**Product**
A solar powered space robot kit. One box builds four rolling models: an astronaut on a hover platform, an aircraft, a rover with a dish and a rover with a camera head.

**Who needs it, and why**
Children from 8 years, and the parents and schools who buy for them. They want a toy that shows what sunlight can do, with no batteries to buy.

**Volume and price**
- 100,000 kits a year
- Factory cost of a boxed kit: 7 euros at most, for a shelf price near 25 euros

**What it must do**
- All four models can be built, and can run, at the same time.
- Each runs from sunlight alone, on 1.5 V and 0.1 W in full sun.
- Speed in full sun: 0.1 to 0.2 m/s, so that a child can follow and catch it.
- The solar panel can be aimed at least 25° from level toward any side, and stays as set.
- Dish and camera head can be set by hand, and stay as set.

**Where it runs**
- Outdoors, on a smooth table or paving slab.
- A hollow 0.5 mm deep must not stop the drive.

**Size and mass**
- No model longer or wider than 220 mm, or taller than 160 mm with its panel at any angle.
- The four models together: 200 g at most.

**In the child's hands**
- Built without tools, screws or glue.
- A dead drive or panel can be exchanged by hand. No single push or pull in that exchange exceeds 40 N, and nothing needs soldering.
- The child cannot get inside the drive without a tool.
- Toy safety to EN 71-1.

**Open**
Processes, materials and suppliers are for the designer to choose.

---

**What 0.1 W has to move**

1. **The load case is the heaviest model.** I estimate the astronaut at 60 g. With a tenth of its weight allowed for rolling drag, it needs 0.06 kg × 9.81 × 0.1 = 0.06 N at the floor. The panel gives 0.1 W / 1.5 V = 67 mA. A coreless motor of 6 × 12 mm with its usual winding starts at 15 mA, turns at 9,000 rpm and gives 0.04 mN·m, or 0.07 stalled.

2. **Three spur stages of 10:36 teeth.** The ratio is 3.6³ = 46.7.
   - Torque: at 90% a stage and on 16 mm discs, 0.06 N at the floor takes 0.06 × 8 / (46.7 × 0.73) = 0.014 mN·m from the motor.
   - The usual winding is too fast at so small a load. It stalls with 0.07 mN·m at 70 mA, which is 1 mN·m per ampere, so 1.5 V turns it at 14,300 rpm without load. On a straight line from there to 9,000 rpm at 0.04 mN·m it turns at 14,300 − 5,300 × 0.014 / 0.04 = 12,400 rpm, or 0.22 m/s. Lighter models would run faster still, as they drag less and the panel's three cells give up to 1.8 V at so small a current.
   - So the motor is wound to order, with 1.7 times the turns in the same space. Even 1.8 V turns it at only 10,000 rpm without load, which is 0.18 m/s. With the same copper it loses the same 5,300 rpm for 0.04 mN·m, so the astronaut runs at 10,000 − 1,860 = 8,140 rpm, or 0.15 m/s. On 1.5 V it would be 8,330 − 1,860 = 6,470 rpm, or 0.12 m/s.
   - It still starts. On 1.5 V it stalls with 0.04 × 8,330 / 5,300 = 0.063 mN·m, and with about 0.07 on the 1.7 V or so that the panel gives at 40 mA. To start, the motor itself needs 0.015 mN·m and the astronaut 0.014. Together that is 0.029, less than half.
   - Two stages would let a light model run at up to 0.65 m/s, and the astronaut would need 0.046 + 0.015 = 0.061 mN·m to start, almost all that the motor has. They are too fast and too weak.
   - A worm would save two gears, but it wastes more of the little power in sliding, and a child who pushes the toy would load its teeth. Spur gears simply turn the motor.

**One drive for four toys**

3. **A closed module that plugs in under every model.** Gears built into each model would need four sets of gear seats, and would leave the child to mesh the gears. One module with its own two drive discs needs one set of moulds for 400,000 units a year, which serves the cost target. Any module fits any model. It plugs in by a 4 mm and a 3 mm peg, 21 mm apart, so it goes in one way round only.

4. **The box follows the gears.** Module 0.3 puts the shafts 6.9 mm apart. Motor and both compound gears lie on the split between tub and lid, so each can be laid in from above. The drive axle lies 2 mm lower. The box is 32.2 × 21 mm in plan. A split clip locks it, because the child must not open it; all other shells are pegged.

5. **Gears in acetal, shafts in steel wire.** At stall the output gear carries 0.07 × 46.7 × 0.73 = 2.4 mN·m, which is 0.44 N at its 5.4 mm pitch radius. On teeth 2.4 mm wide that is about 0.44 / (2.4 × 0.3 × 0.2) = 3 MPa at the root, and acetal bears some 60. Strength is no issue, so low friction and moulded teeth decide. The axle runs in moulded notches with 0.1 mm of play. Metal bushes would add eight parts a kit for a load of under 1 N.

**Keeping the discs on the ground**

6. **The idle wheels float.** On a rigid chassis with three axles, a hollow under the discs would leave them hanging. The rovers' rear axles and the aircraft's main wheels therefore run in upright slots, 1.4 mm up and 0.4 mm down. Each of these models stands on its discs and its front wheels. How far the discs can follow depends on where they sit between the other axles:
   - camera rover: 1.4 × 33 / 56.5 = 0.8 mm
   - dish rover: 1.4 × 58 / 81.5 = 1.0 mm
   - aircraft: 1.4 × 55.5 / 60.5 = 1.3 mm

   The astronaut has only the discs and a front roller, so both always touch.

**Aiming the panel without twisting its leads**

7. **A ball on a mast.** A hinge tips one way only, and the child would have to turn the model to the sun. A 10.2 mm ball tips 30° toward any side. A silicone O-ring, squeezed by 0.3 mm, holds the setting.

8. **The ball must not spin.** Two studs in the socket run in grooves of the ball, and the mast's plug has a flat, so turning the panel cannot wind up the leads.

9. **The leads run inside the mast.** One red and one black lead, 0.8 mm thick and 170 mm long, end in a keyed two-pin plug. Two lugs under the panel pinch them, so a pull does not reach the solder. The key fixes the polarity, and so the direction of travel. There is no switch: shade stops the toy.

**Shells that a child can press together**

10. **ABS mouldings.** At this volume moulding is the only cheap way to these shapes. Polystyrene costs less, but its pegs and hooks would snap. Walls are mostly 1.3 mm, with about 1° of draft. Seams follow the parting lines, and panel lines are 0.22 mm deep.

11. **Pegs in ribbed sockets.** A plain press fit would need hundredths of a millimetre all round. Most sockets are instead 0.12 mm wider than their pegs and grip on narrow ribs, which can be tuned in the core pin. I estimate 14, 18 or 27 N for a 4 mm peg, depending on its ribs, 32 N for the module and 20 N for the mast.

12. **Dish and camera head hold by spring.** Both have slit sockets, 0.08 mm smaller than the pins they sit on.

**How each family is made**
- Shells, wheels, mast, socket and tray: injection moulded ABS. Side cores only where a feature lies across the draw.
- Four gears per module: injection moulded acetal.
- 21 pins and axles a kit, 2.1 million a year: cut from wire and pointed on a header, then plated. Those that carry a pressed part are knurled. Turning each one would cost more.
- Bought: panel, motor, O-ring, leads, plug and its socket.

**Order of assembly**
1. Factory, drive: press the pinion on the motor and the output gear on its axle, and slide the compound gears on their pins. Lay axle, second gear, first gear and motor into the tub. Solder the motor's wires to the lead's socket, put this in the lid, clip the lid on and press on the discs.
2. Factory, panel: drop the mast through the socket, lay in the O-ring and press on the tray. Thread and solder the leads, then click in the panel.
3. Child, astronaut: close the figure round its arms, and add visor, backpack and control bar. Lay the roller in the base, press on the deck and stand the figure on it.
4. Child, aircraft: fit the intake to the spine and the wheels to their legs. Put tail, spine and nose cover on the belly, then add wings and legs, with a finger on the wing above each main leg.
5. Child, rovers: press the body on the chassis, push the axles through and press on the wheels. Add tail planes and dish or camera.
6. Every model: drop the plug through the mast's hole, press in the mast, plug in the module and push it home.
7. Exchange: pinch the module out from below, unplug it and pull the mast with its lead.

**Check against the brief**
- All four at the same time: met, as each model has its own module and panel.
- 1.5 V and 0.1 W, sun only: met by the panel's rating.
- Speed 0.1 to 0.2 m/s: met by calculation, 0.15 for the astronaut and 0.18 at most; to be tested.
- Panel 25° toward any side: met, 30°. Its hold is to be tested, as is that of dish and camera.
- Hollow of 0.5 mm: the discs reach its ground, with 0.8 mm at the worst model. To climb out over a sharp edge they need a grip of 2.8 / 7.5 = 0.37 of their load, which isn't shown for hard ABS.
- 220 mm: met, 200 mm across the wings.
- 160 mm high: met, about 144 mm for the astronaut with its panel fully tipped.
- 200 g: estimated at 170 g; to be weighed.
- Exchange under 40 N: estimated at 32 N; to be tested.
- No tools, screws or glue: met in the design. Whether a child can press the wheels on their knurled axles, and the backpack on its three firm pegs (up to 3 × 27 = 81 N), is to be tested; if not, these fits must be eased.
- Closed drive and EN 71-1: the clip locks the box; to be tested.
- 7 euros: not costed, so not shown. The shared module, plain bearings and headed wire serve it, but four panels, four specially wound motors, mouldings, assembly and box must be priced before release.

**Weak spots**
- The gearbox clears the floor by 1 mm, and the discs are hard ABS. This is a toy for smooth surfaces, and grip is to be tested on table and paving slab, also out of the hollow. If the discs slip, they need rubber tyres.
- The sockets' ribs grip by less than new mouldings scatter, so their core pins must be fitted at the mould trial.
- The wing's root tab cannot take the push on a landing leg alone; a finger must back the wing. This stays open, as a child may forget it: the tab must become stronger, or the leg's sockets easier.
- Nothing steers.

**Open points**
- The motor's winding is made to order. Release waits for samples that keep the speed, and start the astronaut, on this panel in full sun.
- Before release, the wing's root tab or the main leg's sockets must be changed, and the kit must be priced.

design.py (build123d, millimetres) builds the pieces and their assembly, and ends with product, the parts list, where each made piece names the folder of its shop programs. Its other words: bodies: what moves as one, the first standing still; joins: how the copies of a body hold; joints: a tree, each at 0 in the pose drawn; couples: gears, screws, belts and cables; rolls: how it runs on the floor; cables: drawn only; order: each copy with the way it comes from, and how far; show: about six seconds of the product at work; along: threaded on before the wire is fixed; yearly: how many are made in a year; spec: the ratings, loads, sizes and flows of such a product; drives: what moves each axis. Part 1 of 3:

FILE: design.py
"""Four-in-one solar space kit, with all four models built: astronaut, aircraft, dish rover and camera rover.

Each model is drawn in a frame of its own: x forward, y to its left, z up from the floor, the mast on the z axis.
"""
import math
from bisect import bisect
from functools import cache
from itertools import accumulate

from build123d import *


# Moulding and fits
WALL = 1.3
RIB = 1.1
DRAFT = 1.0
SLOPE = math.tan(math.radians(DRAFT))
LINE_W, LINE_DEEP = 0.5, 0.22  # engraved panel lines
PEG_D, SMALL_PEG_D, PEG_L, BOSS_D, POST_OVER = 4, 3, 2.8, 6.7, 0.5
# A socket is wider than its peg and grips it by three crush ribs. A 4 mm peg goes in and out with 14 N if easy, 18 if tight, 27 if firm
PEG_PLAY, CRUSH_W, EASY, TIGHT, FIRM = 0.12, 0.8, 0.03, 0.04, 0.06
POST_GAP = 0.1  # a shell's posts stop short of their towers, so that its seam shuts
TIGHT_STEEL, HUB_GRIP = 0.02, 2  # a plastic hub grips its steel shaft over this length only; all but the motor's are knurled there
FRICTION = 0.08  # slit jaws that spring on a pin, on the diameter
# A split clip locks the gearbox for good; all other shells are pegged, and pull apart by hand
CLIP_W, CLIP_SLIT, CLIP_NECK, CLIP_BARB, CLIP_POST, CLIP_SPRING = 2.4, 1.6, 3.8, 0.45, 5, 6.5
CLIP_PLATE, CLIP_PLAY, CLIP_LIFT, CLIP_SHOULDER, CLIP_TIP = 1.1, 0.15, 0.03, 0.2, 2.6
RUN = 0.2  # running clearance of the idle wheels, on the diameter
LEAD_IN = 0.3
UP, DOWN, AHEAD, ASTERN, LEFT, RIGHT = (0, 0, 1), (0, 0, -1), (1, 0, 0), (-1, 0, 0), (0, 1, 0), (0, -1, 0)
SIDES = (1, -1)

# Drive module: its origin is on the floor under the drive axle
MODULE, PRESSURE_ANGLE, SHIFT, DEDENDUM, BACKLASH = 0.3, 20, 0.4, 1.35, 0.04  # pinions are shifted out and wheels in
PINION_TEETH, FIRST_TEETH, SECOND_TEETH, WHEEL_TEETH = 10, 10, 10, 36
FIRST_FACE, SECOND_FACE, OUTPUT_FACE = 1.8, 2.7, 2.4
RATIO = WHEEL_TEETH**3 / (PINION_TEETH * FIRST_TEETH * SECOND_TEETH)
DISC_D, DISC_W, DISC_Y = 16, 2.4, 10.8
AXLE_D, DRIVE_AXLE_L, DRIVE_Z = 2, 25.6, DISC_D / 2
BOX_REAR, BOX_FRONT, BOX_HALF, BOX_FLOOR, BOX_SPLIT, BOX_TOP, BOX_SIDE = -7.2, 25, 10.5, 3, 10, 17.2, 1.6
SECOND_X = math.sqrt((MODULE * (SECOND_TEETH + WHEEL_TEETH) / 2) ** 2 - (BOX_SPLIT - DRIVE_Z) ** 2)
FIRST_X = SECOND_X + MODULE * (FIRST_TEETH + WHEEL_TEETH) / 2
MOTOR_X = FIRST_X + MODULE * (PINION_TEETH + WHEEL_TEETH) / 2
FIRST_Y, SECOND_Y, OUTPUT_Y, MOTOR_Y = 8.5, 5, 1.3, 4.7  # left faces of the gears and of the can
PINION_L, PINION_GRIP, FIRST_L, SECOND_L, OUTPUT_L, END_FLOAT = 2.8, 1.7, 6.8, 6.6, 3.4, 0.3
THRUST_D, THRUST_L = 2.2, 0.25  # a hub on the back of each compound gear keeps its teeth off the shells
# The shells clamp the pins. With this play on the diameter no mesh opens by over 0.075, which leaves a contact ratio of 1.1
GEAR_PIN_D, GEAR_PIN_L, PIN_PLAY, AXLE_PLAY = 0.9, 19.6, 0.05, 0.1
GEAR_SEAT_D, AXLE_COLLAR_D, AXLE_COLLAR_L = 2.3, 3, 0.6  # the output gear passes the knurl at the axle's end, and stops on a collar
MOTOR_D, MOTOR_L, MOTOR_SHAFT_D, MOTOR_SHAFT_L, MOTOR_NOSE_D = 6, 12, 0.8, 3.6, 2.2  # coreless motor 6 x 12
PINION_Y = MOTOR_Y + MOTOR_SHAFT_L  # pressed on a flat face until it is flush with the shaft
CRADLE_YS, MOTOR_SLIDE = (-5, 2.4), 1.7  # the motor is laid in its cradle, and slid so far into mesh
BOX_PEGS, BOX_PEG_D, BOX_CLIP = [(-4.9, 7.7), (-4.9, -7.7)], 2.4, (10.2, -5.4, 8.6)
MOUNTS = [(-2, PEG_D), (19, SMALL_PEG_D)]  # x and size of the pegs by which the module plugs into each model: one way round only, with 32 N
FINGER_L, FINGER_W = 8, 12  # notches in each floor, where finger and thumb pinch the module
# Keyed two-pin plug and socket of 1.5 pitch; the socket is shut in between lid and tub
PLUG_AT, CONTACT_PITCH, CONTACT_D, TAIL_L = (2.8, -5.6), 1.5, 0.5, 1.2
HEADER_L, HEADER_W, HEADER_H, HEADER_PLAY = 4.8, 3.8, 4.5, 0.05
PLUG_L, PLUG_W, PLUG_DEEP, PLUG_GRIP, PLUG_LIP, PLUG_KEY = 3.4, 2.2, 3.2, 1.6, 0.4, 0.4
HEADER_Z, PLUG_TOP = BOX_TOP - RIB - HEADER_H, BOX_TOP + PLUG_GRIP
MODULE_X = -10  # in the rovers and the aircraft

# Mast, socket and tray: the mast's origin is its shoulder, the others' is the centre of the ball
MAST_D, NECK_D, BALL_D, BALL_Z = 8.5, 5.8, 10.2, 19.1
MAST_BARREL, MAST_CONE = 9.4, 12.6
MAST_PLUG_D, MAST_PLUG_L, MAST_FLAT = 6.6, 6, 0.6  # a firm peg, keyed by its flat: 20 N in and out
MAST_BORE, NECK_BORE, MOUTH_D, MOUTH_Z = 3.6, 2.8, 4, 2.4
SOCKET_D, SOCKET_RIM, SOCKET_SLIT, SLIT_TOP, SEAT_ANGLE = 13, -2.1, 2, 1.1, 18
# Two studs in the socket run in grooves of the ball: the panel tips every way, but cannot spin and wind up its leads
STUD_D, STUD_TIP, GROOVE_W, GROOVE_R, GROOVE_ANGLE = 2, 4.3, 3, 4.2, 46
RING_ID, RING_T, RING_SQUEEZE = 7.5, 1.5, 0.3  # O-ring 7.5 x 1.5, which presses the ball into its seat
RING_Z = math.sqrt((BALL_D / 2 + RING_T / 2 - 0.7 * RING_SQUEEZE) ** 2 - ((RING_ID + RING_T) / 2) ** 2)
TRAY_L, TRAY_W, TRAY_Z, TRAY_H = 40, 33, 5.8, 4.6
SPIGOT_D, SPIGOT_BORE, SPIGOT_TIGHT, BEAD, BEAD_Z = 10.6, 7.6, 0.1, 0.1, 4.8  # a bead locks the press fit against the ring's push
SPIGOT_END = RING_Z + RING_T / 2 - 0.3 * RING_SQUEEZE
HOOK_W, HOOK_H, HOOK_BARB, HOOK_PLAY = 7, 1.8, 0.5, 0.15
PANEL_L, PANEL_W, PANEL_T, PANEL_PLAY = 36, 30, 2.5, 0.2
PANEL_Z = TRAY_Z + TRAY_H - PANEL_T
CELLS, CELL_L, CELL_W = 3, 10.2, 26
PAD_X, PAD_Y, PAD_D = 14, 1.6, 2.4
COMB_X, COMB_L, COMB_GAP = 5.6, 2.6, 1.3  # two lugs under the panel pinch the pair of leads, so that no pull reaches the pads
PANEL_TILT, PANEL_TURN = 30, 5
WIRE_D, MOTOR_WIRE_D = 0.8, 0.6

# Running gear
WHEEL_D, WHEEL_W, WHEEL_Y, TREADS = 15, 6, 19, 18
ROVER_AXLE_Z, ROVER_AXLE_L = WHEEL_D / 2, 41
SMALL_D, SMALL_W, TWIN_Y, PIN_D = 8, 3.3, 1.7, 1.5
FORK_W, FORK_PLAY, PIN_HEAD_D, PIN_HEAD_L = 6, 0.25, 2.4, 0.45
TWIN_PIN_L = 2 * (TWIN_Y + HUB_GRIP + 0.2)  # its ends bottom in the wheels
RISE, DROP = 1.4, 0.4  # the rovers' rear axles and the aircraft's main wheels float in slots, so that the drive wheels keep to the ground

# Both rovers
FRONT_HALF, TAIL_HALF, REAR_AXLE_X, ROVER_MAST_Z = 15.5, 10.7, -33.5, 30.8
TAIL_SEAT = (-36.5, 13.2, 19.4)  # where the left tail plane plugs in
NOZZLE = [(-42, 10.2, 16.2, 0, 20, 3), (-36, 10.1, 16.3, 0, 20.2, 3), (-30, 10.6, 14.6, 0, 18.5, 3)]
TAIL_TAB_L, TAIL_TAB_W = 4.8, 2.2  # a flat tab, so that the plane cannot swivel
NOZZLE_RING_X, TOWER_Z, REAR_POST_X = -35.6, 8.5, -29
TAIL_PLANE = (-10, 2, -2.5, 11.5, 6.5)  # rear, front, inner, outer, height

# Camera rover; rows are (x, half width, top, fullness)
SHORT_AXLE_X, SHORT_FLOOR, SHORT_BASE = 23, 3.6, 8
SHORT_TOP, SHORT_SILL = 11.8, 8.8
SHORT_SEAM = [(-70, SHORT_TOP), (0.5, SHORT_TOP), (3, SHORT_SILL),
              *((SHORT_AXLE_X + u, SHORT_SILL + v) for u, v in ((-3, 0), (-2, 1.1), (2, 1.1), (3, 0))), (70, SHORT_SILL)]
SHORT_HULL = [(-37.5, 14, 18.4, 5), (-28, 15.3, 19.8, 5.5), (-10, 15.6, 20.6, 5.5), (10, 15.7, 21, 5), (22, 15.7, 20.4, 4.4),
              (31, 15.2, 18.4, 4), (36.5, 14.2, 15.6, 3.8), (39.4, 12.8, 12.4, 3.8)]
SHORT_CABIN = [(-36, 5, 20.4, 2.6), (-25, 7.6, 25.8, 3), (-10, 9.2, 29.6, 3.8), (0, 9.5, 30.6, 4), (13, 9.6, 31, 4), (22, 9.6, 29.2, 4.2),
               (30, 8.6, 25, 4), (36, 6.6, 19.4, 3.4), (40, 4.9, 14.8, 3), (41.8, 3.2, 11.4, 2.8)]
# A chassis in plan: x, y, corner radius, and how far the corner moves in x and y down to the floor
SHORT_PLAN = [(-37.4, TAIL_HALF, 1.6, 0, 0), (-28, TAIL_HALF, 0.3, 3.5, 0), (-26.5, FRONT_HALF, 1.6, 3.5, 0), (29, FRONT_HALF, 8, -1, 0),
              (38.6, 12.4, 3, -2, -1.2), (38.6, 6, 2.5, -2, 0), (36.6, 2.5, 0.5, -2, 0)]
SHORT_POSTS = [(x, 0, TOWER_Z) for x in (28.6, REAR_POST_X)]
CABIN_WINDOWS = [[(30, 20.6), (24.6, 21.4), (26.4, 24.2)], [(23.4, 21.6), (16.8, 22), (16, 28.2), (21, 27.2), (25.2, 24.9)],
                 [(15.6, 22), (7.4, 22), (8, 28.4), (14.8, 28.3)]]
LAMP_X, PILLAR_X = 38.9, 5.6
ROOF_RAIL, NOSE_CREASE = [(5, 10), (-6, 9.7), (-15.6, 9.1)], [(32, 4.5), (35.5, 4), (38.8, 2.6)]
NECK_X, NECK_Z, NECK_L, NECK_TOP_D, PAN_D, PAN_L = 35, 17.6, 9.7, 4.4, 3.5, 3
HEAD_REAR, HEAD_FRONT, HEAD_HALF, HEAD_FLOOR, HEAD_TOP = -7.5, 8.3, 8.4, 5.5, 15.3  # from the top of the neck
EYE_Y, EYE_D = 3.5, 6.6
EYE_Z = (HEAD_FLOOR + HEAD_TOP) / 2

# Dish rover
LONG_AXLE_X, LONG_FLOOR, LONG_BASE, LONG_TOP = 48, 2.8, 10.6, 11.2
LONG_SEAM = [(-70, LONG_TOP), (12.4, LONG_TOP), (13, 14), (15.6, 15.5), (19, 16.6), (22, 17.2), (25, 17.4), (28, 17.1), (31, 16.2),
             (34.4, 14), (37, LONG_TOP), (90, LONG_TOP)]
LONG_HULL = [(-37.5, 14.2, 18.4, 5), (-26, 16.8, 20.8, 6), (-8, 17.6, 22, 7), (6, 17.6, 22.8, 7), (13, 16.2, 23.3, 6), (20, 12, 23.9, 5),
             (28, 9.6, 24.1, 4.4), (41, 8.4, 22.5, 4), (53, 7.4, 19.2, 3.6), (60, 6.6, 15.6, 3.4), (68.5, 6, 14.4, 3.2)]
LONG_HUMP = [(-36.6, 5.5, 21.4, 3.4), (-27, 7.2, 27, 4), (-14, 8, 30.1, 5.5), (-2, 8, 30.7, 6), (6, 8, 30.7, 6)]
SIDE_POD = [(-27, 8, 13, 0, 21, 2.6), (-16, 6.5, 14.8, 0, 24.4, 2.8), (-8, 6.5, 15.2, 0, 25.4, 2.8), (1, 6.5, 14.8, 0, 24.4, 2.8)]
LONG_PLAN = [(-37.4, TAIL_HALF, 1.6, 0, 0), (-27, TAIL_HALF, 0.3, 3.5, 0), (-25, 16.8, 1.6, 3.5, 0), (-8, 17.5, 30, 0, 0),
             (8, 17.5, 30, 0, 0), (34, FRONT_HALF, 20, 0, 0), (53, FRONT_HALF, 1.6, 0, 0)]
LONG_POSTS = [(x, 0, TOWER_Z) for x in (40, REAR_POST_X)]
FIN_SIDE = [(34, LONG_FLOOR), (34, LONG_TOP), (44.5, 19.6, 6), (68.5, 8.6, 1), (68.5, 3.6, 0.8), (52, LONG_FLOOR)]
FIN_PLAN = [(33, FRONT_HALF + 0.15), (52, FRONT_HALF + 0.15), (69, 12.4), (69, 10.8), (52, FRONT_HALF - 1.55), (33, FRONT_HALF - 1.55)]
FIN_LEDGE, FIN_STEP = [(30, 10.6), (50, 10), (72, 7.9)], 0.3
BUMPER_X, BUMPER_R, BUMPER_W, BUMPER_LOW = 60.5, 11.6, 2.8, 4
DRIVER_X, DRIVER_R, DRIVER_TOP = 10.5, 5.4, 30.2
STALK_X, STALK_Z, STALK_SEAT_D, PIVOT_H, KNUCKLE_D, LUG_W = 62, 15, 7.4, 8, 6, 2.1
DISH_EYE = PIN_D - FRICTION  # slit, and sprung on its pin, so that the dish stays set
DISH_D, DISH_BACK, DISH_RIM, SPIKE_TIP, DISH_POSE = 22.6, 6.5, 13, 18.5, 12

# Aircraft; rows are (x, half width, bottom, top, fullness above and below)
WIDEST_Z, SEAM_Z, BULKHEAD_X, PLANE_MAST_Z = 25.5, 26, 27.5, 39.6
FUSELAGE = [(-52, 4, 22.6, 29.2, (2.8, 2.8)), (-42, 6.2, 21.4, 29.9, (3, 3.2)), (-28, 8.9, 19, 30.6, (3, 4)),
            (-14, 9.9, 16.3, 31, (2.8, 5)), (10, 10, 15, 31.1, (2.8, 5)), (27, 10, 13.8, 32, (2.6, 4)),
            (40, 10.2, 14.4, 35.8, (2.3, 3.4)), (54, 10.4, 14.8, 37.7, (2.3, 3.2)), (63, 9.8, 15, 36.7, (2.3, 3)), (77, 8.2, 15.6, 33.2, (2.3, 2.8))]
NOSE_DOME, BULKHEAD_GAP = 9.5, 0.2
BELLY_ROOM = [(-50.7, 2.8, 23.9, 0, 4.5), (-42, 4.9, 22.7, 0, 5), (-28, 7.6, 20.3, 0, 5.5),
              (-14, 8.6, 17.6, 0, 6), (10, 8.7, 16.3, 0, 6), (27, 8.7, 15.1, 0, 4.6),
              (40, 8.9, 15.7, 0, 4), (54, 9.1, 16.1, 0, 3.8), (63, 8.3, 16.4, 0, 3.6), (74.5, 7, 16.9, 0, 3.8)]
NOSE_SEAM = [(-80, SEAM_Z), (61.5, SEAM_Z), (92, 35.4)]
THROAT = [(-8, 6.9, 39.4, 3.2), (0, 7, 39.5, 3.2), (7, 7, 39.4, 3.2)]
ENGINE = [(-43, 4.9, 34.6, 2.6), (-31, 7.2, 38, 2.9), (-17, 8.8, 39.8, 3.2), (-2.5, 9.2, 39.2, 3.4)]
INTAKE_Z, INTAKE_W, INTAKE_H, INTAKE_L, INTAKE_PEG_L = 35.8, 15.6, 8.4, 5, 2
COVER_POSTS, SPINE_POSTS = [(35, 0, 22), (57, 0, 22)], [(21.8, 0, 22), (-24, 0, 23)]
NACELLE_END = (-9, 35, 15, 8)  # x, height of the centre, width and height where the intake's cowl has run into the engine
FAIRING_Z, FAIRING = 17.9, [(16.5, 6, 9.4, 16.4, 18.8), (24, 5, 10.2, 15.4, 19.6), (34, 5, 10.5, 15.2, 19.7), (43, 5.4, 10, 15.9, 19.4),
                            (49.6, 6, 8.9, 16.9, 18.8)]  # x, inner, outer, bottom, top
LEAD_HATCH = [(-7.6, 2.2), (-9.8, 4), (-9.8, 7.5), (-1.2, 7.5)]  # under the mast: the plug drops through it
WING_Z, TAB_X0, TAB_X1, TAB_T, TAB_END = 19.6, 1, 15.4, 2.3, 3.6
WING = [(10, -5, 18.5, 1.35), (24, -3.4, 16, 1.2), (60, -6.4, 8.8, 0.95), (100, -9.6, 0.6, 0.7)]  # span, trailing edge, leading edge, half thickness
FLAP = [(0, 10), (-14.5, 10), (-14.5, 14.5), (-9, 24.6), (0, 24.6)]
LEG_Y, LEG_TOP, LEG_PEGS, LEG_PEG_L, MAIN_AXLE_X = 21, 16.6, (-6.6, 1.6), 2.6, -15
NOSE_LEG_X, NOSE_LEG_Z = 45.5, 14.2
FIN_T, FIN_ROOT, FIN_TIP, FIN_PEG_X = 1.5, (7.4, -48, -37.5), (32, 55, -45.5, -39.5), -42.8  # root: y, rear, front; tip: y, z, rear, front
BELLY_LINES = [[(74, 20.3), (72, 18.8), (70.4, 18.6), (69.5, 19.6), (69, 27.4)], [(50.5, 17.5), (50.3, 25.6)], [(48.4, 19.6), (48.3, 25.6)],
               [(43, 19.8), (43, 25.6)], [(38.6, 19.8), (38.6, 25.6)], [(57, 17.5), (56.4, 19.4), (51.2, 19.4)], [(27.4, 24.8), (27.4, 25.6)],
               [(4.8, 22.4), (4.8, 25.6)], [(-4.6, 22.4), (-4.6, 25.6)], [(-6.2, 22.4), (-6.2, 25.6)], [(-23.5, 20), (-23.5, 25.6)],
               [(-13, 19), (-13, 21), (-22.8, 21)], [(-24.2, 21.6), (-32, 21.6), (-32, 20.6)]]
BELLY_HATCHES = [(61.5, 66.5, 22.2, 24.8), (19.5, 33, 19.9, 24.4), (6.4, 16.5, 22.2, 24.6), (-10.2, -7.6, 22, 24.8), (-15, -11.2, 22, 24.8),
                 (-21.5, -16, 22, 24.8), (-29.5, -25.5, 22.6, 24.8)]

# Astronaut's platform
SAUCER_X, SAUCER_R, DECK_SEAM, BASE_FLOOR, DECK_Z, POD_Z = 47.5, 33, 11, 2.6, 23, 19.8
DOME = [(SAUCER_R, DECK_SEAM), (SAUCER_R - 0.15, 13.6), (31.2, 15.4), (17, 21.5), (0, 24.3)]  # radius, height
STERN = [(34, 22), (14, 22), (9, 25.6), (1, 28.6), (-9.5, 28.6), (-9.5, 15), (-3, 12)]
FOOTPLATE = [(36, 20.5), (8, 20.5), (1.5, 11)]
BOW_NOTCH, BOW_HALF = 1.3, 8.6
PLINTH, PLINTH_Z, HATCH_X, HATCH_Z, HATCH_R = (26.2, 45.6, 12.8), 28.5, 54, 26, 8.4  # plinth: rear, front, half width
FLANK = [(25.4, 23, 26, 3.6), (30, 26.8, 27.2, 3.4), (37, 29.9, 27.8, 3.2), (47, 31.7, 26.4, 3),
         (56, 31, 23.6, 2.9), (65, 26.6, 20.2, 2.9), (76, 15, 15.6, 3)]  # x, half width, top, fullness
FLANK_FOOT = [(77, 8.2), (56, 25), (50, 23.5), (49.5, 35), (23, 35), (23, 8), (46, 8.8)]
FLANK_CREST = [(72, 11), (53, 19.5), (47, 18.5), (45, 35), (23, 35), (23, 11.5), (46, 12.4)]
FLANK_ROOM = [(52, 13.4), (52, 17.6), (45.6, 17.4), (44.4, 35), (23, 35), (23, 13.4)]
BLISTER = (53.5, 25, 14.4, 5.8)  # centre and radius
PLATFORM_MODULE_X, ROLLER_X = 8, 71
DECK_POSTS = [(x, s * y, 7.4) for x, y in ((64, 14), (-2, 21)) for s in SIDES]
LEAD_SLOT = (6.4, 7.8, 3.8, 5.2)  # centre and size: behind the left boot, where the plug drops through the deck
TAIL_BLOCK = (0.6, 10.4, 6, 24.8)  # rear, front, half width, top
RIVET_R, RIVET_Z, RIVET_D, RIVET_ANGLES = 31.7, 14.55, 0.9, [*range(22, 55, 3), *range(63, 82, 3)]
FLANK_LINES = [[(41.4, 14.4), (44, 17.3), (40.6, 18)], [(47.4, 14), (51.4, 17.2)]]

# Figure; rows are (z, half width, back, front, fullness)
FIGURE_X = 16
TORSO = [(45.6, 12.6, 11.4, 20.6, 2.6), (50, 15.5, 8.6, 23.4, 2.8), (57, 15.3, 7.6, 24, 3), (64, 14.3, 7.2, 24, 3), (72, 14.5, 6.8, 24.6, 3),
         (79, 14.8, 6.9, 24.3, 3), (83, 14.2, 8.2, 22.8, 2.8), (86.2, 10.8, 10.2, 21.2, 2.4)]
BELT = [(64.8, 14.7, 7, 24.2, 3.1), (66.6, 15.1, 6.7, 24.6, 3.1), (68.2, 14.7, 6.7, 24.6, 3.1),
        (69.8, 15.2, 6.5, 24.8, 3.1), (71.6, 14.9, 6.5, 24.9, 3.1)]
COLLAR = [(79, 13.4, 6.2, 25.5, 2.2), (84, 13, 6.4, 25, 2.2), (87.4, 10.6, 7.4, 24, 2.1)]
CHEST_BOX, CHEST_PACKS = (-10.2, 10.4, 64.5, 72.3), [(-5.2, 0.4, 72, 79), (1.4, 9.2, 72, 79.8)]  # y and z of their corners
CHEST_POCKET = [(-8.8, 65.8), (9, 65.8), (9, 71), (7.8, 71), (7.8, 77.6), (2.8, 77.6), (2.8, 71), (-8.8, 71)]
LEG = [(26, 12, 5.7), (32, 11.3, 5.9), (41, 9.9, 6.1), (51, 8, 6.6)]  # z, centre, radius
FOLDS = [(0.2, 0), (0.4, 2), (-0.15, 7), (0.25, 13), (-0.2, 16), (0.3, 12), (0, 4), (0.25, -4), (-0.2, -6), (0.2, 0),
         (-0.15, 6), (0.15, 6), (-0.15, 2), (0.2, 0), (0, 0), (-0.2, 0), (-0.5, 0)]  # swell and slant, up the leg
BOOT = [(0, 6.1, 6.6, 8.6, 2.8), (2.2, 6.1, 6.6, 8.3, 2.6), (4.6, 5.2, 5.2, 5.2, 2.2)]  # height, half width, heel, toe, fullness
BOOT_PEG = (19, 13)
HELMET_Z, HELMET_R, HELMET_NECK, CHIN_Z = 96.3, 10, 9, 87.3
VISOR_Z, VISOR_W, VISOR_H, VISOR_X = 95.4, 14.8, 13.8, 21.2
NECK_RINGS = [(86.4, 87.8, 9.9), (84.2, 85.7, 10.1)]  # lower and upper edge at the front, radius
FIGURE_PEGS = [(0, 100.4), (0, 53), (7, 60)]  # y, z
SHOULDER_Y, SHOULDER_Z, SHOULDER_D, SHOULDER_IN = 15.1, 77.5, 3.8, 13.2
HAND_X, HAND_Z, HAND_PEG_D = 38.2, 62.6, 2.4
ARM = [(-6.4, 8, 24, 6), (0.5, 9, 25, 6.2), (5, 12.4, 26.2, 5.9), (7, 14.6, 26.2, 5.3), (9, 15.2, 27.2, 5.7), (15, 18, 28.6, 5),
       (19.5, 19.8, 30.6, 5.2), (21.6, 21.4, 30.4, 4.5), (25, 21.2, 31.2, 4.9), (31.4, 21.4, 31, 4.7)]  # along, inner, outer, half depth
ARM_SEAMS = (6.6, 22)  # along: the edges of the shoulder cap and of the cuff
ARM_POCKET = [(-3, 17.4), (6, 17.6), (15, 20.4), (22, 23.6), (28.2, 23.6), (28.2, 28.8), (21, 28), (9, 24.6), (-3, 21.2)]
PACK_REAR, PACK_FRONT, PACK_BOTTOM, PACK_STEP, PACK_TOP, PACK_HALF, PACK_UPPER_HALF, PACK_MAST_Z = -6, 5.7, 64, 93.4, 102, 11.9, 9.2, 103.3
PACK_MAST_TURN = 90
PACK_PEGS = [(0, 67.6), (4.5, 79.6), (-4.5, 79.6)]  # y, z
POST_X, POST_D, CROSS_Z, CROSS_HALF = 40, 5.2, 53.4, 13
CONSOLE_HALF, CONSOLE_LOW, CONSOLE_TOP, CONSOLE_BACK, CONSOLE_FACE = 20, 57, 66.5, 36.6, 41.2
BUTTON_YS, BUTTON_PANEL = (-15.8, -6.6, 6.6, 15.8), (6.8, 7.8)

# The four models on one floor: place of the mast, heading, the mast's shoulder, the drive axle, and the turn of mast and tray
MODELS = {
    "astronaut": ((0, 0), -105, PACK_MAST_Z, PLATFORM_MODULE_X, PACK_MAST_TURN),
    "aircraft": ((124, 325), -134, PLANE_MAST_Z, MODULE_X, 0),  # it cannot fly, and stands on its wheels
    "dish rover": ((78, -10), -60, ROVER_MAST_Z, MODULE_X, 0),
    "camera rover": ((135, 98), -130, ROVER_MAST_Z, MODULE_X, 0),
}
SHOW_RUN = 70


# ---------------------------------------------------------------- shapes that many pieces share


def outline(points, r=0.0):
    """A closed face through (u, v) corners; a third number rounds that corner, r rounds all others."""
    face = Face(Wire.make_polygon([(p[0], p[1], 0) for p in points]))
    face = face if face.normal_at().Z > 0 else Face(Wire.make_polygon([(p[0], p[1], 0) for p in points[::-1]]))
    for u, v, *own in points:
        if radius := own[0] if own else r:
            face = face.fillet_2d(radius, [face.vertices().sort_by_distance((u, v, 0))[0]])
    return face


def oblong(u0, u1, v0, v1, r=0.0):
    return outline([(u0, v0), (u1, v0), (u1, v1), (u0, v1)], r)


def oval(u, v, across, high):
    return Pos(u, v) * Face(Wire(Edge.make_ellipse(across / 2, high / 2)))


def both_sides(half):
    """The corners of one side, followed by their mirror images in v."""
    return [*half, *((u, -v, *r) for u, v, *r in half[::-1] if v)]


def inset(face, by):
    return Face(face.outer_wire().offset_2d(-by, kind=Kind.INTERSECTION))


def stroke(points, width=LINE_W):
    """A line of that width through (u, v) points, as a face."""
    spots = [Vector(*p) for p in points]
    ways = [(b - a).normalized() for a, b in zip(spots, spots[1:])]
    mitres = [(a + b).cross(Vector(UP)) * (width / 2 / (1 + a.dot(b))) for a, b in zip(ways[:1] + ways, ways + ways[-1:])]
    return outline([tuple(p + m)[:2] for p, m in zip(spots, mitres)] + [tuple(p - m)[:2] for p, m in zip(spots, mitres)][::-1])


def prism(face, axis, start, end, draft=0.0):
    """The face, drawn in (x, y) for axis "z", (x, z) for "y" and (y, z) for "x", run from start to end; it narrows by the draft."""
    plane = {"z": Plane.XY.offset(start), "y": Plane.XZ.offset(-start), "x": Plane.YZ.offset(start)}[axis]
    way = Vector(*(float(axis == name) for name in "xyz")) * (end - start)
    placed = plane * face
    if not draft:
        return Solid.extrude(placed, way)
    return Solid.extrude_taper(placed if placed.normal_at().dot(way) > 0 else -placed, way, draft)


def two_way(face, axis, start, parting, end, draft=DRAFT):
    """A prism that is widest at the parting."""
    return prism(face, axis, parting, start, draft).fuse(prism(face, axis, parting, end, draft))


def turned(profile, at=(0, 0, 0), way=UP):
    """A solid of revolution from (radius, height) corners, standing at a point."""
    return Plane(at, z_dir=way) * Solid.revolve(Plane.XZ * outline(profile), 360, Axis.Z)


def rod(at, way, d, length, draft=0.0):
    if not draft:
        return Solid.make_cylinder(d / 2, length, Plane(at, z_dir=way))
    return Solid.make_cone(d / 2, d / 2 - length * math.tan(math.radians(draft)), length, Plane(at, z_dir=way))


def peg(at, way, d=PEG_D, length=PEG_L, root=0.5):
    """A peg with a lead-in, sunk by root into what carries it."""
    return turned([(0, -root), (d / 2, -root), (d / 2, length - LEAD_IN), (d / 2 - LEAD_IN, length), (0, length)], at, way)


def ribbed_pin(d, tight, grip, flat=0.0):
    """A core pin on +z, whose three grooves leave the socket's crush ribs. For a keyed peg it has a flat toward -y, with a rib at each side."""
    rib = (d - tight) / 2
    groove = prism(oblong(-CRUSH_W / 2, CRUSH_W / 2, -d, 0), "z", 0, grip).cut(rod((0, 0, 0), UP, 2 * rib, grip))
    first = [groove]
    if flat:
        first = [prism(oblong(-d, d, -d, flat - (d + PEG_PLAY) / 2), "z", grip, 0, 0.7 * DRAFT),
                 *(prism(oblong(s * d / 6, s * (d / 6 + CRUSH_W), -d, flat - rib), "z", 0, grip) for s in SIDES)]
    mouth = turned([(0, -0.1), (rib + 0.3, -0.1), (rib - 0.05, 0.25), (0, 0.25)])
    return rod((0, 0, grip), DOWN, d + PEG_PLAY, grip, -0.7 * DRAFT).cut(*first, *(Rot(0, 0, 120 * s) * groove for s in SIDES)).fuse(mouth)


def peg_hole(at, way, depth=PEG_L + 0.2, peg_d=PEG_D, tight=TIGHT):
    """The core pin of a socket: ribbed where it grips, drafted beyond."""
    grip = depth if depth < PEG_L + 1 else PEG_L + 0.2
    pin = ribbed_pin(peg_d, tight, grip)
    return Plane(at, z_dir=way) * (pin.fuse(rod((0, 0, grip), UP, peg_d - 0.2, depth - grip, DRAFT)) if depth > grip else pin)


def ribbed_slot(u0, u1, v0, v1, ribs):
    """The outline of a slot for a flat tab of that size: it is wider than the tab, but for a pair of crush ribs at each u."""
    clear, tight = (v1 - v0 + PEG_PLAY) / 2, (v1 - v0 - TIGHT) / 2
    side = [(u0, clear), *((u + du, v) for u in ribs for du, v in ((-0.7, clear), (-0.4, tight), (0.4, tight), (0.7, clear))), (u1, clear)]
    return Pos(0, (v0 + v1) / 2) * outline(both_sides(side))


def boss(at, way, length, d=BOSS_D):
    """A boss that is d across at its free end and thickens toward its root."""
    return rod(at, way, d, length, -0.7 * DRAFT)


def ball(at, r):
    return Solid.make_sphere(r, Plane(at))


def tapering(lower, z0, upper, z1):
    """A block between two outlines that have the same corners."""
    return Solid.make_loft([(Pos(0, 0, z0) * lower).outer_wire(), (Pos(0, 0, z1) * upper).outer_wire()], ruled=True)


def cut(*tools):
    add(list(tools), mode=Mode.SUBTRACT)


def section(x, y0, y1, z0, z1, n, mid, slope, side, tilt=0.0):
    """The outline across x: y0 to y1 wide at height mid, z0 to z1 high; n is 2 for an ellipse and 6 for nearly square (above, below)."""
    y, half, edges = (y0 + y1) / 2, (y1 - y0) / 2, []
    for high, power in [(z1 - mid, n[0])] * (side >= 0) + [(z0 - mid, n[1])] * (side <= 0):
        lean = min(slope * abs(high), 0.6 * half)
        turns = [k * math.pi / 200 for k in range(201)]
        rise = [math.sin(t) ** (2 / power) if 0 < k < 200 else 0 for k, t in enumerate(turns)]
        fine = [(y + (half - lean * r) * math.copysign(abs(math.cos(t)) ** (2 / power), math.cos(t)), mid + high * r) for t, r in zip(turns, rise)]
        run = [0, *accumulate(map(math.dist, fine, fine[1:]))]
        spots = [(bisect(run, s := run[-1] * k / 12) - 1, s) for k in range(1, 12)]
        between = [[a + (b - a) * (s - run[i]) / (run[i + 1] - run[i]) for a, b in zip(fine[i], fine[i + 1])] for i, s in spots]
        ways = [Vector(way * tilt * abs(high), -lean, way * high).normalized() * (run[-1] / 12) for way in SIDES]
        edges.append(Edge.make_spline([Vector(x + tilt * abs(p[1] - mid), *p) for p in (fine[0], *between, fine[-1])],
                                      ways, parameters=list(range(13)), scale=False))
    return Wire(edges + [Edge.make_line((x, y0, mid), (x, y1, mid))] * abs(side))


def domed(end, row, depth, mid):
    """Rows that round off the stretch from an end toward the next row, over that depth."""
    rows = []
    for f in (0.1, 0.22, 0.35, 0.5, 0.65, 0.8, 0.9, 0.97, 1):
        t = depth * (1 - math.sqrt(1 - f * f)) / abs(row[0] - end[0])
        x, y0, y1, z0, z1, *n = (u + (v - u) * t for u, v in zip(end, row))
        y = (y0 + y1) / 2
        rows.append((x, y + (y0 - y) * f, y + (y1 - y) * f, mid + (z0 - mid) * f, mid + (z1 - mid) * f, *n))
    return rows


def even(rows, count):
    """Rows at even steps, on curves that pass through the given ones and never overshoot them."""
    steps = [math.hypot(b[0] - a[0], max(abs(v - u) for u, v in zip(a[1:5], b[1:5]))) for a, b in zip(rows, rows[1:])]
    rates = [[(v - u) / h for u, v in zip(a, b)] for a, b, h in zip(rows, rows[1:], steps)]
    slopes = [rates[0], *([2 * p * q / (p + q) if p * q > 0 else 0 for p, q in zip(a, b)] for a, b in zip(rates, rates[1:])), rates[-1]]
    out = []
    for i in range(count):
        s, k = i * sum(steps) / (count - 1), 0
        while k < len(steps) - 1 and s > steps[k]:
            s, k = s - steps[k], k + 1
        t, h = s / steps[k], steps[k]
        out.append([(1 + 2 * t) * (1 - t) ** 2 * a + t * (1 - t) ** 2 * h * p + t * t * (3 - 2 * t) * b + t * t * (t - 1) * h * q
                    for a, b, p, q in zip(rows[k], rows[k + 1], slopes[k], slopes[k + 1])])
    return out


def body(rows, mid, side=0, wall=0.0, ends=(0, 0), past=(-1, -1), count=22, at=Plane.XY):
    """A smooth solid along x through rows (x, y0, y1, z0, z1, n), widest at height mid, from which it has draft both ways.

    side: only what lies above (1) or below (-1) mid. ends: the depth of a dome at the first and the last row.
    wall: the room inside instead, which reaches past mid; at a square end it stops a wall short (past -1) or runs through (1).
    """
    rows = [(*r[:5], *(r[5] if isinstance(r[5], tuple) else (r[5], r[5]))) for r in rows]
    near = lambda table: zip(table[:1] + table[:-1], table, table[1:] + table[-1:])
    if wall:
        rows = [(r[0], *(r[i] + wall * math.hypot(1, (b[i] - a[i]) / (b[0] - a[0])) * (1 if i % 2 else -1) for i in range(1, 5)), *r[5:]) for a,
                r, b in near(rows)]
    for way, depth, through in zip(SIDES, ends, past):
        first, *rest = rows[::way]
        first = (first[0] - way * wall * through, *first[1:])
        rows = ((domed(first, rest[0], max(depth - wall, 1), mid) if depth else [first]) + rest)[::way]
    sections = []
    for k, (a, r, b) in enumerate(near(even(rows, count))):
        steep = min(math.hypot(1, max(abs(b[1] - a[1]), abs(b[2] - a[2])) / (b[0] - a[0])), 4)
        sections.append(at * section(*r[:5], r[5:], mid - side * wall / 4, 1.5 * SLOPE * steep, side, abs(side) * SLOPE * (1 - 2 * k / (count - 1))))
    return Solid.make_loft(sections)


def centred(rows):
    """Rows (x, half width, z0, z1, n) of a body that is the same on both sides."""
    return [(x, -half, half, z0, z1, n) for x, half, z0, z1, n in rows]


def crowned(rows):
    """Rows (x, half width, top, n) of a body that stands on its widest line."""
    return [(x, -half, half, 0, top, n) for x, half, top, n in rows]


def tube(at, way, length, peg_d=PEG_D, tight=TIGHT):
    """A socket for a peg: a boss that is cored down to the wall."""
    return boss(at, way, length, BOSS_D - PEG_D + peg_d).cut(peg_hole(at, way, length + 1, peg_d, tight))


def stud(at, way, length):
    """A peg on a post, whose shoulder is at that point."""
    return boss(at, -Vector(way), length, PEG_D + POST_OVER).fuse(peg(at, way))


def post(x, y, z, top):
    """Hangs from an upper shell, at the height top; its peg enters a tower of the lower shell at z."""
    shoulder = (x, y, z + POST_GAP)
    return rod(shoulder, UP, SMALL_PEG_D + POST_OVER, top - z, -0.8 * DRAFT).fuse(peg(shoulder, DOWN, SMALL_PEG_D))


def tower(x, y, z, floor):
    """The socket for a post, standing on the floor of a lower shell."""
    return tube((x, y, z), DOWN, z - floor, SMALL_PEG_D)


def clip(x, y, z, top):
    """A blade from the height top down to the catch's plate at z; its two prongs end in barbs under the plate."""
    neck, catch = CLIP_NECK / 2, z - CLIP_PLATE - CLIP_LIFT
    half = [(neck, z + CLIP_SHOULDER), (neck, catch), (neck + CLIP_BARB, catch), (neck + CLIP_BARB, catch - 0.3), (neck - 0.15, z - CLIP_TIP)]
    barbs = prism(outline([(x + s * u, v) for s in SIDES for u, v in half[::s]]), "y", y - CLIP_W / 2, y + CLIP_W / 2)
    blade = prism(oblong(x - CLIP_POST / 2, x + CLIP_POST / 2, y - CLIP_W / 2, y + CLIP_W / 2), "z", z + CLIP_SHOULDER, top, -0.7 * DRAFT)
    return blade.fuse(barbs).cut(prism(oblong(x - CLIP_SLIT / 2, x + CLIP_SLIT / 2, y - 3, y + 3), "z", z - CLIP_TIP, z + CLIP_SPRING, 0.7 * DRAFT))


def catch_plan(x, y, by=0.0):
    """The room for a clip's barbs, grown by that much."""
    return oblong(x - CLIP_POST / 2 - 0.3 - by, x + CLIP_POST / 2 + 0.3 + by, y - CLIP_W / 2 - 0.4 - by, y + CLIP_W / 2 + 0.4 + by, 0.3 + by)


def catch_block(x, y, z, floor):
    return prism(catch_plan(x, y, RIB), "z", z, floor, -DRAFT)


def catch_room(x, y, z):
    """The catch is open below, and has a slot in its plate."""
    across, wide = (CLIP_NECK + CLIP_PLAY) / 2, (CLIP_W + CLIP_PLAY) / 2
    return prism(catch_plan(x, y), "z", z - CLIP_PLATE, z - 10, -DRAFT).fuse(prism(oblong(x - across, x + across, y - wide, y + wide), "z", z, z - 2))


def beneath(seam):
    """All that lies under a seam of (x, z) corners."""
    return prism(outline([*seam, (seam[-1][0], -40), (seam[0][0], -40)]), "y", -60, 60)


def engrave(faces, axis, start, end, under):
    """Sinks the faces into a curved surface, as far as the body under it."""
    cut(*(solid for face in faces for solid in prism(face, axis, start, end).cut(*under).solids()))


def engrave_sides(faces, inner, outer, under):
    """The same on both flanks, from faces drawn in (x, z)."""
    left = [solid for face in faces for solid in prism(face, "y", inner, outer).cut(*under).solids()]
    cut(*left, *map(other_side, left))


def frame_of(face, width=LINE_W):
    return Face(face.outer_wire(), [inset(face, width).outer_wire()])


def other_side(shape):
    return shape.mirror(Plane.XZ)


# ---------------------------------------------------------------- drive module


def gear_outline(teeth, shift):
    """Involute teeth, the first on +x."""
    pitch_r, angle = MODULE * teeth / 2, math.radians(PRESSURE_ANGLE)
    base_r, root_r = pitch_r * math.cos(angle), pitch_r + MODULE * (shift - DEDENDUM)
    tip_r = pitch_r + MODULE * (shift + (0.8 if shift > 0 else 1))  # a pinion's tips are cut back to keep a land
    involute = lambda r: math.tan(a := math.acos(min(base_r / r, 1))) - a
    half = lambda r: (MODULE * (math.pi / 2 + 2 * shift * math.tan(angle)) - BACKLASH) / (2 * pitch_r) + involute(pitch_r) - involute(r)
    foot_r, step = max(base_r, root_r), 2 * math.pi / teeth
    polar = lambda r, a: Vector(r * math.cos(a), r * math.sin(a))
    edges = []
    for a in (k * step for k in range(teeth)):
        for way in SIDES:
            edges.append(Edge.make_three_point_arc(*(polar(r, a + way * half(r)) for r in (foot_r, (foot_r + tip_r) / 2, tip_r))))
            if foot_r > root_r:
                edges.append(Edge.make_line(polar(root_r, a + way * half(foot_r)), polar(foot_r, a + way * half(foot_r))))
        edges.append(Edge.make_line(polar(tip_r, a - half(tip_r)), polar(tip_r, a + half(tip_r))))
        edges.append(Edge.make_line(polar(root_r, a + half(foot_r)), polar(root_r, a + step - half(foot_r))))
    return Face(Wire(edges))


def hub_bore(d, grip, length):
    """A bore that is d across from z = 0 to grip, and runs on a little wider to its lead-in at z = length."""
    clear, mouth = d / 2 + 0.04, d / 2 + 0.04 + SLOPE / 2 * (length - grip)
    return turned([(0, 0), (d / 2, 0), (d / 2, grip), (clear, grip + 0.15), (mouth, length - 0.15), (mouth + 0.15, length), (0, length)])


def make_pinion():
    with BuildPart() as pinion:
        extrude(gear_outline(PINION_TEETH, SHIFT), PINION_L, dir=UP)
        cut(hub_bore(MOTOR_SHAFT_D - TIGHT_STEEL, PINION_GRIP, PINION_L))
    return pinion.part


def led_in_hole(at, way, d, length):
    return turned([(0, 0), (d / 2 + 0.2, 0), (d / 2, 0.2), (d / 2, length), (0, length)], at, way)


def compound_gear(teeth, face, length):
    with BuildPart() as gear:
        extrude(gear_outline(WHEEL_TEETH, -SHIFT), face, dir=UP)
        extrude(gear_outline(teeth, SHIFT), length, dir=UP)
        add(rod((0, 0, 0), DOWN, THRUST_D, THRUST_L))
        cut(led_in_hole((0, 0, length), DOWN, GEAR_PIN_D + PIN_PLAY, length + THRUST_L))
    return gear.part


def make_first_gear():
    return compound_gear(FIRST_TEETH, FIRST_FACE, FIRST_L)


def make_second_gear():
    return compound_gear(SECOND_TEETH, SECOND_FACE, SECOND_L)


def make_output_gear():
    with BuildPart() as gear:
        extrude(gear_outline(WHEEL_TEETH, -SHIFT), OUTPUT_FACE, dir=UP)
        add(rod((0, 0, 0), UP, 2 * GEAR_SEAT_D, OUTPUT_L, DRAFT))
        cut(led_in_hole((0, 0, OUTPUT_L), DOWN, GEAR_SEAT_D - TIGHT_STEEL, OUTPUT_L))
    return gear.part


def shaft_profile(d, length):
    """(radius, height) corners of a wire shaft with chamfered ends, about its middle."""
    c = 0.12 * d
    half = [(d / 2, length / 2 - c), (d / 2 - c, length / 2), (0, length / 2)]
    return [(r, -z) for r, z in half[::-1]] + half


def headed_profile(under):
    """The same for a pin through a fork, with a head whose underside is at that height."""
    head = [(PIN_D / 2, under), (PIN_HEAD_D / 2, under), (PIN_HEAD_D / 2, under + PIN_HEAD_L - 0.2), (PIN_HEAD_D / 2 - 0.3, under + PIN_HEAD_L)]
    return [*shaft_profile(PIN_D, FORK_W)[:3], *head, (0, under + PIN_HEAD_L)]


COLLAR_Z = OUTPUT_L - OUTPUT_Y  # along the drive axle, from its middle toward the right
SEAT_Z = COLLAR_Z - HUB_GRIP - 0.2
GEAR_SEAT = [(AXLE_D / 2, SEAT_Z - 0.3), (GEAR_SEAT_D / 2, SEAT_Z), (GEAR_SEAT_D / 2, COLLAR_Z), (AXLE_COLLAR_D / 2, COLLAR_Z),
             (AXLE_COLLAR_D / 2, COLLAR_Z + AXLE_COLLAR_L), (AXLE_D / 2, COLLAR_Z + AXLE_COLLAR_L)]
GEAR_PIN_PROFILE = shaft_profile(GEAR_PIN_D, GEAR_PIN_L)
DRIVE_AXLE_PROFILE = [*shaft_profile(AXLE_D, DRIVE_AXLE_L)[:3], *GEAR_SEAT, *shaft_profile(AXLE_D, DRIVE_AXLE_L)[3:]]
ROVER_AXLE_PROFILE = shaft_profile(AXLE_D, ROVER_AXLE_L)
TWIN_PIN_PROFILE = shaft_profile(PIN_D, TWIN_PIN_L)
NOSE_PIN_PROFILE, DISH_PIN_PROFILE = headed_profile(FORK_W / 2 + FORK_PLAY), headed_profile(FORK_W / 2)
# Straight knurls, rolled where the output gear, the wheels and one cheek of the stalk sit
TWIN_PIN_KNURLS = [(s * TWIN_Y, s * TWIN_PIN_L / 2) for s in SIDES]
NOSE_PIN_KNURLS, DISH_PIN_KNURLS = [(-SMALL_W / 2, HUB_GRIP - SMALL_W / 2)], [(LUG_W / 2 + 0.2, FORK_W / 2 - 0.3)]
DRIVE_AXLE_KNURLS = [(SEAT_Z, COLLAR_Z - 0.3), *((s * DISC_Y, s * DRIVE_AXLE_L / 2) for s in SIDES)]
ROVER_AXLE_KNURLS = [(s * (ROVER_AXLE_L / 2 - HUB_GRIP), s * ROVER_AXLE_L / 2) for s in SIDES]


def wire_shaft(profile):
    with BuildPart() as shaft:
        with BuildSketch(Plane.XZ):
            add(outline(profile))
        revolve(axis=Axis.Z)
    return shaft.part


def make_gear_pin():
    return wire_shaft(GEAR_PIN_PROFILE)


def make_drive_axle():
    return wire_shaft(DRIVE_AXLE_PROFILE)


def make_drive_wheel():
    r, bore = DISC_D / 2, (AXLE_D - TIGHT_STEEL) / 2
    seat = DRIVE_AXLE_L / 2 - DISC_Y
    with BuildPart() as wheel:
        with BuildSketch(Plane.XZ):
            add(outline([(bore + 0.2, 0), (2.4, 0), (2.8, DISC_W - RIB), (r - 1.6, DISC_W - RIB), (r - 1.3, 0.2), (r, 0.2), (r, DISC_W, 0.4),
                         (2.6, DISC_W), (1.8, seat + 0.9), (0, seat + 0.9), (0, seat), (bore, seat), (bore, 0.2)]))
        revolve(axis=Axis.Z)
    return wheel.part


def box_shell(far, post_d):
    """Tub or lid of the gearbox, from the split to the height far, with the ribs and notches that both have."""
    way = math.copysign(1, far - BOX_SPLIT)
    roof, inner = far - way * RIB, BOX_HALF - BOX_SIDE
    rib = lambda x0, x1, y: prism(oblong(x0, x1, y - RIB / 2 - 0.06, y + RIB / 2 + 0.06), "z", roof, BOX_SPLIT, 0.6)
    with BuildPart() as shell:
        add(prism(oblong(BOX_REAR, BOX_FRONT, -BOX_HALF, BOX_HALF, 1.5), "z", BOX_SPLIT, far, DRAFT))
        cut(prism(oblong(BOX_REAR + RIB, BOX_FRONT - RIB, -inner, inner, 0.5), "z", BOX_SPLIT, roof, DRAFT))
        # thrust faces of the gears; the rib behind the second gear's hub ends short of the first gear's teeth
        for x, end in ((FIRST_X, FIRST_Y - FIRST_L), (SECOND_X, SECOND_Y - SECOND_L)):
            add(rib(x - 2, x + 2, end - END_FLOAT - RIB / 2))
        add(rib(SECOND_X - 2, SECOND_X + THRUST_D / 2, SECOND_Y + THRUST_L + END_FLOAT + RIB / 2))
        add([rib(MOTOR_X - MOTOR_D / 2 - 1.1, BOX_FRONT - 0.5, y) for y in CRADLE_YS])
        add(rib(MOTOR_X - MOTOR_D / 2 - 0.3, BOX_FRONT - 0.5, MOTOR_Y + 0.15 + RIB / 2))  # front stop of the motor
        cut(rod((MOTOR_X, MOTOR_Y - MOTOR_L, BOX_SPLIT), LEFT, MOTOR_D - TIGHT_STEEL, MOTOR_L), rod((MOTOR_X, MOTOR_Y, BOX_SPLIT), LEFT, 4.3, 2))
        reach, mouth = GEAR_PIN_L / 2 + 0.1, GEAR_PIN_D / 2 + 0.1
        for x in (FIRST_X, SECOND_X):  # seats of the pins, in walls and ribs, with a lead-in
            cut(rod((x, -reach, BOX_SPLIT), LEFT, GEAR_PIN_D, 2 * reach))
            cut(prism(outline([(x - mouth, BOX_SPLIT), (x + mouth, BOX_SPLIT), (x, BOX_SPLIT + way * 0.5)]), "y", -reach, reach))
        add([boss((x, y, BOX_SPLIT), (0, 0, way), abs(roof - BOX_SPLIT) + 0.2, post_d) for x, y in BOX_PEGS])
    return shell.part


def axle_notch(x, z, top):
    """A slot for an axle, open upward."""
    r = (AXLE_D + AXLE_PLAY) / 2
    return prism(outline([(x - r - 0.1, top), (x - r, z), (x + r, z), (x + r + 0.1, top)]), "y", -30, 30).fuse(rod((x, -30, z), LEFT, 2 * r, 60))

def make_gearbox_tub():
    well = MODULE * (WHEEL_TEETH + 2) / 2 + 0.25
    with BuildPart() as tub:
        add(box_shell(BOX_FLOOR, BOX_PEG_D + 2))
        belly = rod((0, OUTPUT_Y - OUTPUT_FACE - 1.5, DRIVE_Z), LEFT, 2 * (well + 1), OUTPUT_FACE + 3)  # round the output gear
        add(belly & prism(oblong(-10, 10, -10, 10), "z", 0, BOX_FLOOR + 0.5))
        cut(rod((0, OUTPUT_Y - OUTPUT_FACE - 0.5, DRIVE_Z), LEFT, 2 * well, OUTPUT_FACE + 1))
        # room behind the motor, for its way in and its leads
        cut(prism(oblong(MOTOR_X - MOTOR_D, BOX_FRONT - RIB, RIB - BOX_HALF, MOTOR_Y - MOTOR_L, 0.5), "z", BOX_SPLIT, BOX_FLOOR + RIB, DRAFT))
        cut(axle_notch(0, DRIVE_Z, BOX_SPLIT + 0.1))
        cut(*(peg_hole((x, y, BOX_SPLIT), DOWN, BOX_SPLIT - BOX_FLOOR - RIB, BOX_PEG_D) for x, y in BOX_PEGS))
        add(catch_block(*BOX_CLIP, BOX_FLOOR + 0.5))
        cut(catch_room(*BOX_CLIP))
        x, y = PLUG_AT  # a rib backs the lead's socket against the push of the plug
        add(prism(oblong(x - 1.2, x + 2.2, y + 0.6, y + 0.6 + RIB), "z", HEADER_Z - HEADER_PLAY, BOX_FLOOR + 0.5, -0.6))
    return tub.part


def about_plug(length, width, by=0.0, r=0.0):
    x, y = PLUG_AT
    return oblong(x - length / 2 - by, x + length / 2 + by, y - width / 2 - by, y + width / 2 + by, r)


def plug_window(by=0.0):
    """In the lid's roof: it passes the plug's nose and key, and is too small for the socket."""
    return about_plug(PLUG_L, PLUG_W + 2 * PLUG_KEY, 0.1 + by)


def make_gearbox_lid():
    x, y = PLUG_AT
    roof = BOX_TOP - RIB
    with BuildPart() as lid:
        add(box_shell(BOX_TOP, BOX_PEG_D + 1))
        add([peg((*at, BOX_SPLIT), DOWN, BOX_PEG_D) for at in BOX_PEGS])
        add(clip(*BOX_CLIP, BOX_TOP - 0.5))
        for s in SIDES:  # tongues that close the axle's notches
            add(prism(oblong(-AXLE_D / 2, AXLE_D / 2, s * (BOX_HALF - BOX_SIDE), s * BOX_HALF), "z", BOX_SPLIT, DRIVE_Z + (AXLE_D + AXLE_PLAY) / 2))
        add([peg((px, 0, BOX_TOP), UP, d) for px, d in MOUNTS])
        wedge = [(0.8 - BOX_HALF, roof), (MOTOR_Y - MOTOR_L, roof), (MOTOR_Y - MOTOR_L - 0.06, BOX_SPLIT + 2), (0.8 - BOX_HALF, BOX_SPLIT)]
        # it holds the motor against its front stop
        add(prism(outline(wedge), "x", MOTOR_X - 1, MOTOR_X + 2) & prism(oblong(MOTOR_X, MOTOR_X + WALL, -BOX_HALF, 0), "z", roof, BOX_SPLIT, DRAFT))
        # a well for the lead's socket, which the roof holds against the pull of the plug
        add(prism(oblong(x - HEADER_L / 2 - WALL, x + HEADER_L / 2 + WALL, 1 - BOX_HALF, y + HEADER_W / 2 + WALL), "z", roof, roof - 2.4, DRAFT))
        cut(prism(about_plug(HEADER_L, HEADER_W, HEADER_PLAY), "z", roof, HEADER_Z, -DRAFT), prism(plug_window(), "z", roof, BOX_TOP))
    return lid.part


def make_motor_can():
    with BuildPart() as can:
        Cylinder(MOTOR_D / 2, MOTOR_L, align=(Align.CENTER, Align.CENTER, Align.MAX))
        fillet(can.edges().group_by(Axis.Z)[-1], 0.4)
        add(rod((0, 0, 0), UP, MOTOR_NOSE_D, 0.5))
        cut(rod((0, 0, -MOTOR_L), UP, MOTOR_D - 1, 0.4), rod((0, 0, 0.5), DOWN, MOTOR_SHAFT_D + 0.06, MOTOR_L - 2.4))
    return can.part


def make_motor_shaft():
    with BuildPart() as shaft:
        add(rod((0, 0, MOTOR_SHAFT_L), DOWN, MOTOR_SHAFT_D, MOTOR_SHAFT_L + MOTOR_L - 3))
        chamfer(shaft.edges().group_by(Axis.Z)[-1], 0.1)
    return shaft.part


def plug_nose(by=0.0):
    """The plug's outline; the key lies off centre on one side, so that it enters one way only."""
    x, y, key = PLUG_L / 2 + by, PLUG_W / 2 + by, PLUG_W / 2 + PLUG_KEY + by
    return outline([(-x, -y), (x, -y), (x, y), (1 + by, y), (1 + by, key), (0.2 - by, key), (0.2 - by, y), (-x, y)])


def make_lead_socket():
    floor = HEADER_H - PLUG_DEEP
    with BuildPart() as socket:
        extrude(oblong(-HEADER_L / 2, HEADER_L / 2, -HEADER_W / 2, HEADER_W / 2), HEADER_H)
        cut(prism(plug_nose(-0.01), "z", floor, HEADER_H))
        add([rod((s * CONTACT_PITCH / 2, 0, -TAIL_L), UP, CONTACT_D, TAIL_L + HEADER_H - 0.6) for s in SIDES])
    return socket.part


def make_lead_plug():
    """Its origin is on the floor of the socket, whose shroud grips it; the crimped contacts inside it spring on the socket's pins."""
    top = PLUG_DEEP + RIB + PLUG_GRIP
    with BuildPart() as plug:
        extrude(plug_nose(), top, dir=UP)
        add(prism(oblong(-PLUG_L / 2 - PLUG_LIP, PLUG_L / 2 + PLUG_LIP, -PLUG_W / 2 - PLUG_LIP, PLUG_W / 2 + PLUG_LIP), "z", top - 0.8, top))
        for s in SIDES:
            cut(rod((s * CONTACT_PITCH / 2, 0, 0), UP, CONTACT_D, PLUG_DEEP), rod((s * CONTACT_PITCH / 2, 0, top), DOWN, WIRE_D + 0.1, 1))
    return plug.part


# ---------------------------------------------------------------- mast and panel


def mast_bore(past=0.0):
    """The way for the two leads, which narrows into the neck."""
    foot, top = -MAST_PLUG_L - past, BALL_Z + MOUTH_Z
    return turned([(0, foot), (MAST_BORE / 2 + SLOPE * past, foot), (NECK_BORE / 2, top), (0, top)])


def mast_mouth():
    """The bell mouth in the top of the ball, over which the leads slide as the panel tips."""
    return turned([(0, MOUTH_Z), (NECK_BORE / 2, MOUTH_Z), (NECK_BORE / 2 + 0.05, BALL_D / 2 - 1.1, 1.8), (MOUTH_D / 2 + 0.5, BALL_D / 2 + 0.3),
                   (0, BALL_D / 2 + 0.3)], (0, 0, BALL_Z))


def ball_groove(s):
    """Runs up and down one side of the ball, for one of the socket's studs."""
    rise = BALL_D * math.tan(math.radians(GROOVE_ANGLE))
    wedge = prism(outline([(0, BALL_Z), (s * BALL_D, BALL_Z - rise), (s * BALL_D, BALL_Z + rise)]), "x", -GROOVE_W / 2, GROOVE_W / 2)
    return wedge.cut(rod((-GROOVE_W, 0, BALL_Z), AHEAD, 2 * GROOVE_R, 2 * GROOVE_W))


def make_mast():
    plug, foot, flat = MAST_PLUG_D / 2, -MAST_PLUG_L, MAST_FLAT - MAST_PLUG_D / 2
    with BuildPart() as mast:
        with BuildSketch(Plane.XZ):
            add(outline([(0, foot), (plug - LEAD_IN, foot), (plug, foot + 2 * LEAD_IN), (plug, 0), (MAST_D / 2, 0), (MAST_D / 2, MAST_BARREL, 3),
                         (NECK_D / 2, MAST_CONE, 2), (NECK_D / 2, BALL_Z), (0, BALL_Z)]))
        revolve(axis=Axis.Z)
        with Locations((0, 0, BALL_Z)):
            Sphere(BALL_D / 2)
        cut(mast_bore(), mast_mouth(), *map(ball_groove, SIDES))
        cut(prism(outline([(-MAST_D, foot), (flat + 0.2, foot), (flat, foot + 2 * LEAD_IN), (flat, 0), (-MAST_D, 0)]), "x", -MAST_D, MAST_D))
    return mast.part


def bead(r):
    return [(r, BEAD_Z - 0.4), (r + BEAD, BEAD_Z), (r, BEAD_Z + 0.25)]


def socket_bore():
    """The cone in which the ball sits, and above it the bore that holds the O-ring and grips the tray's spigot."""
    bore, angle = (SPIGOT_D - SPIGOT_TIGHT) / 2, math.radians(SEAT_ANGLE)
    cone = lambda z: (BALL_D / 2 / math.cos(angle) + z * math.tan(angle), z)
    return turned([(0, SOCKET_RIM), cone(SOCKET_RIM), cone(-0.6), (bore, RING_Z - 0.5), *bead(bore),
                   (bore, TRAY_Z - 0.2), (bore + 0.2, TRAY_Z), (0, TRAY_Z)])


def make_friction_ring():
    with BuildPart() as ring:
        Torus((RING_ID + RING_T) / 2, RING_T / 2)
    return ring.part
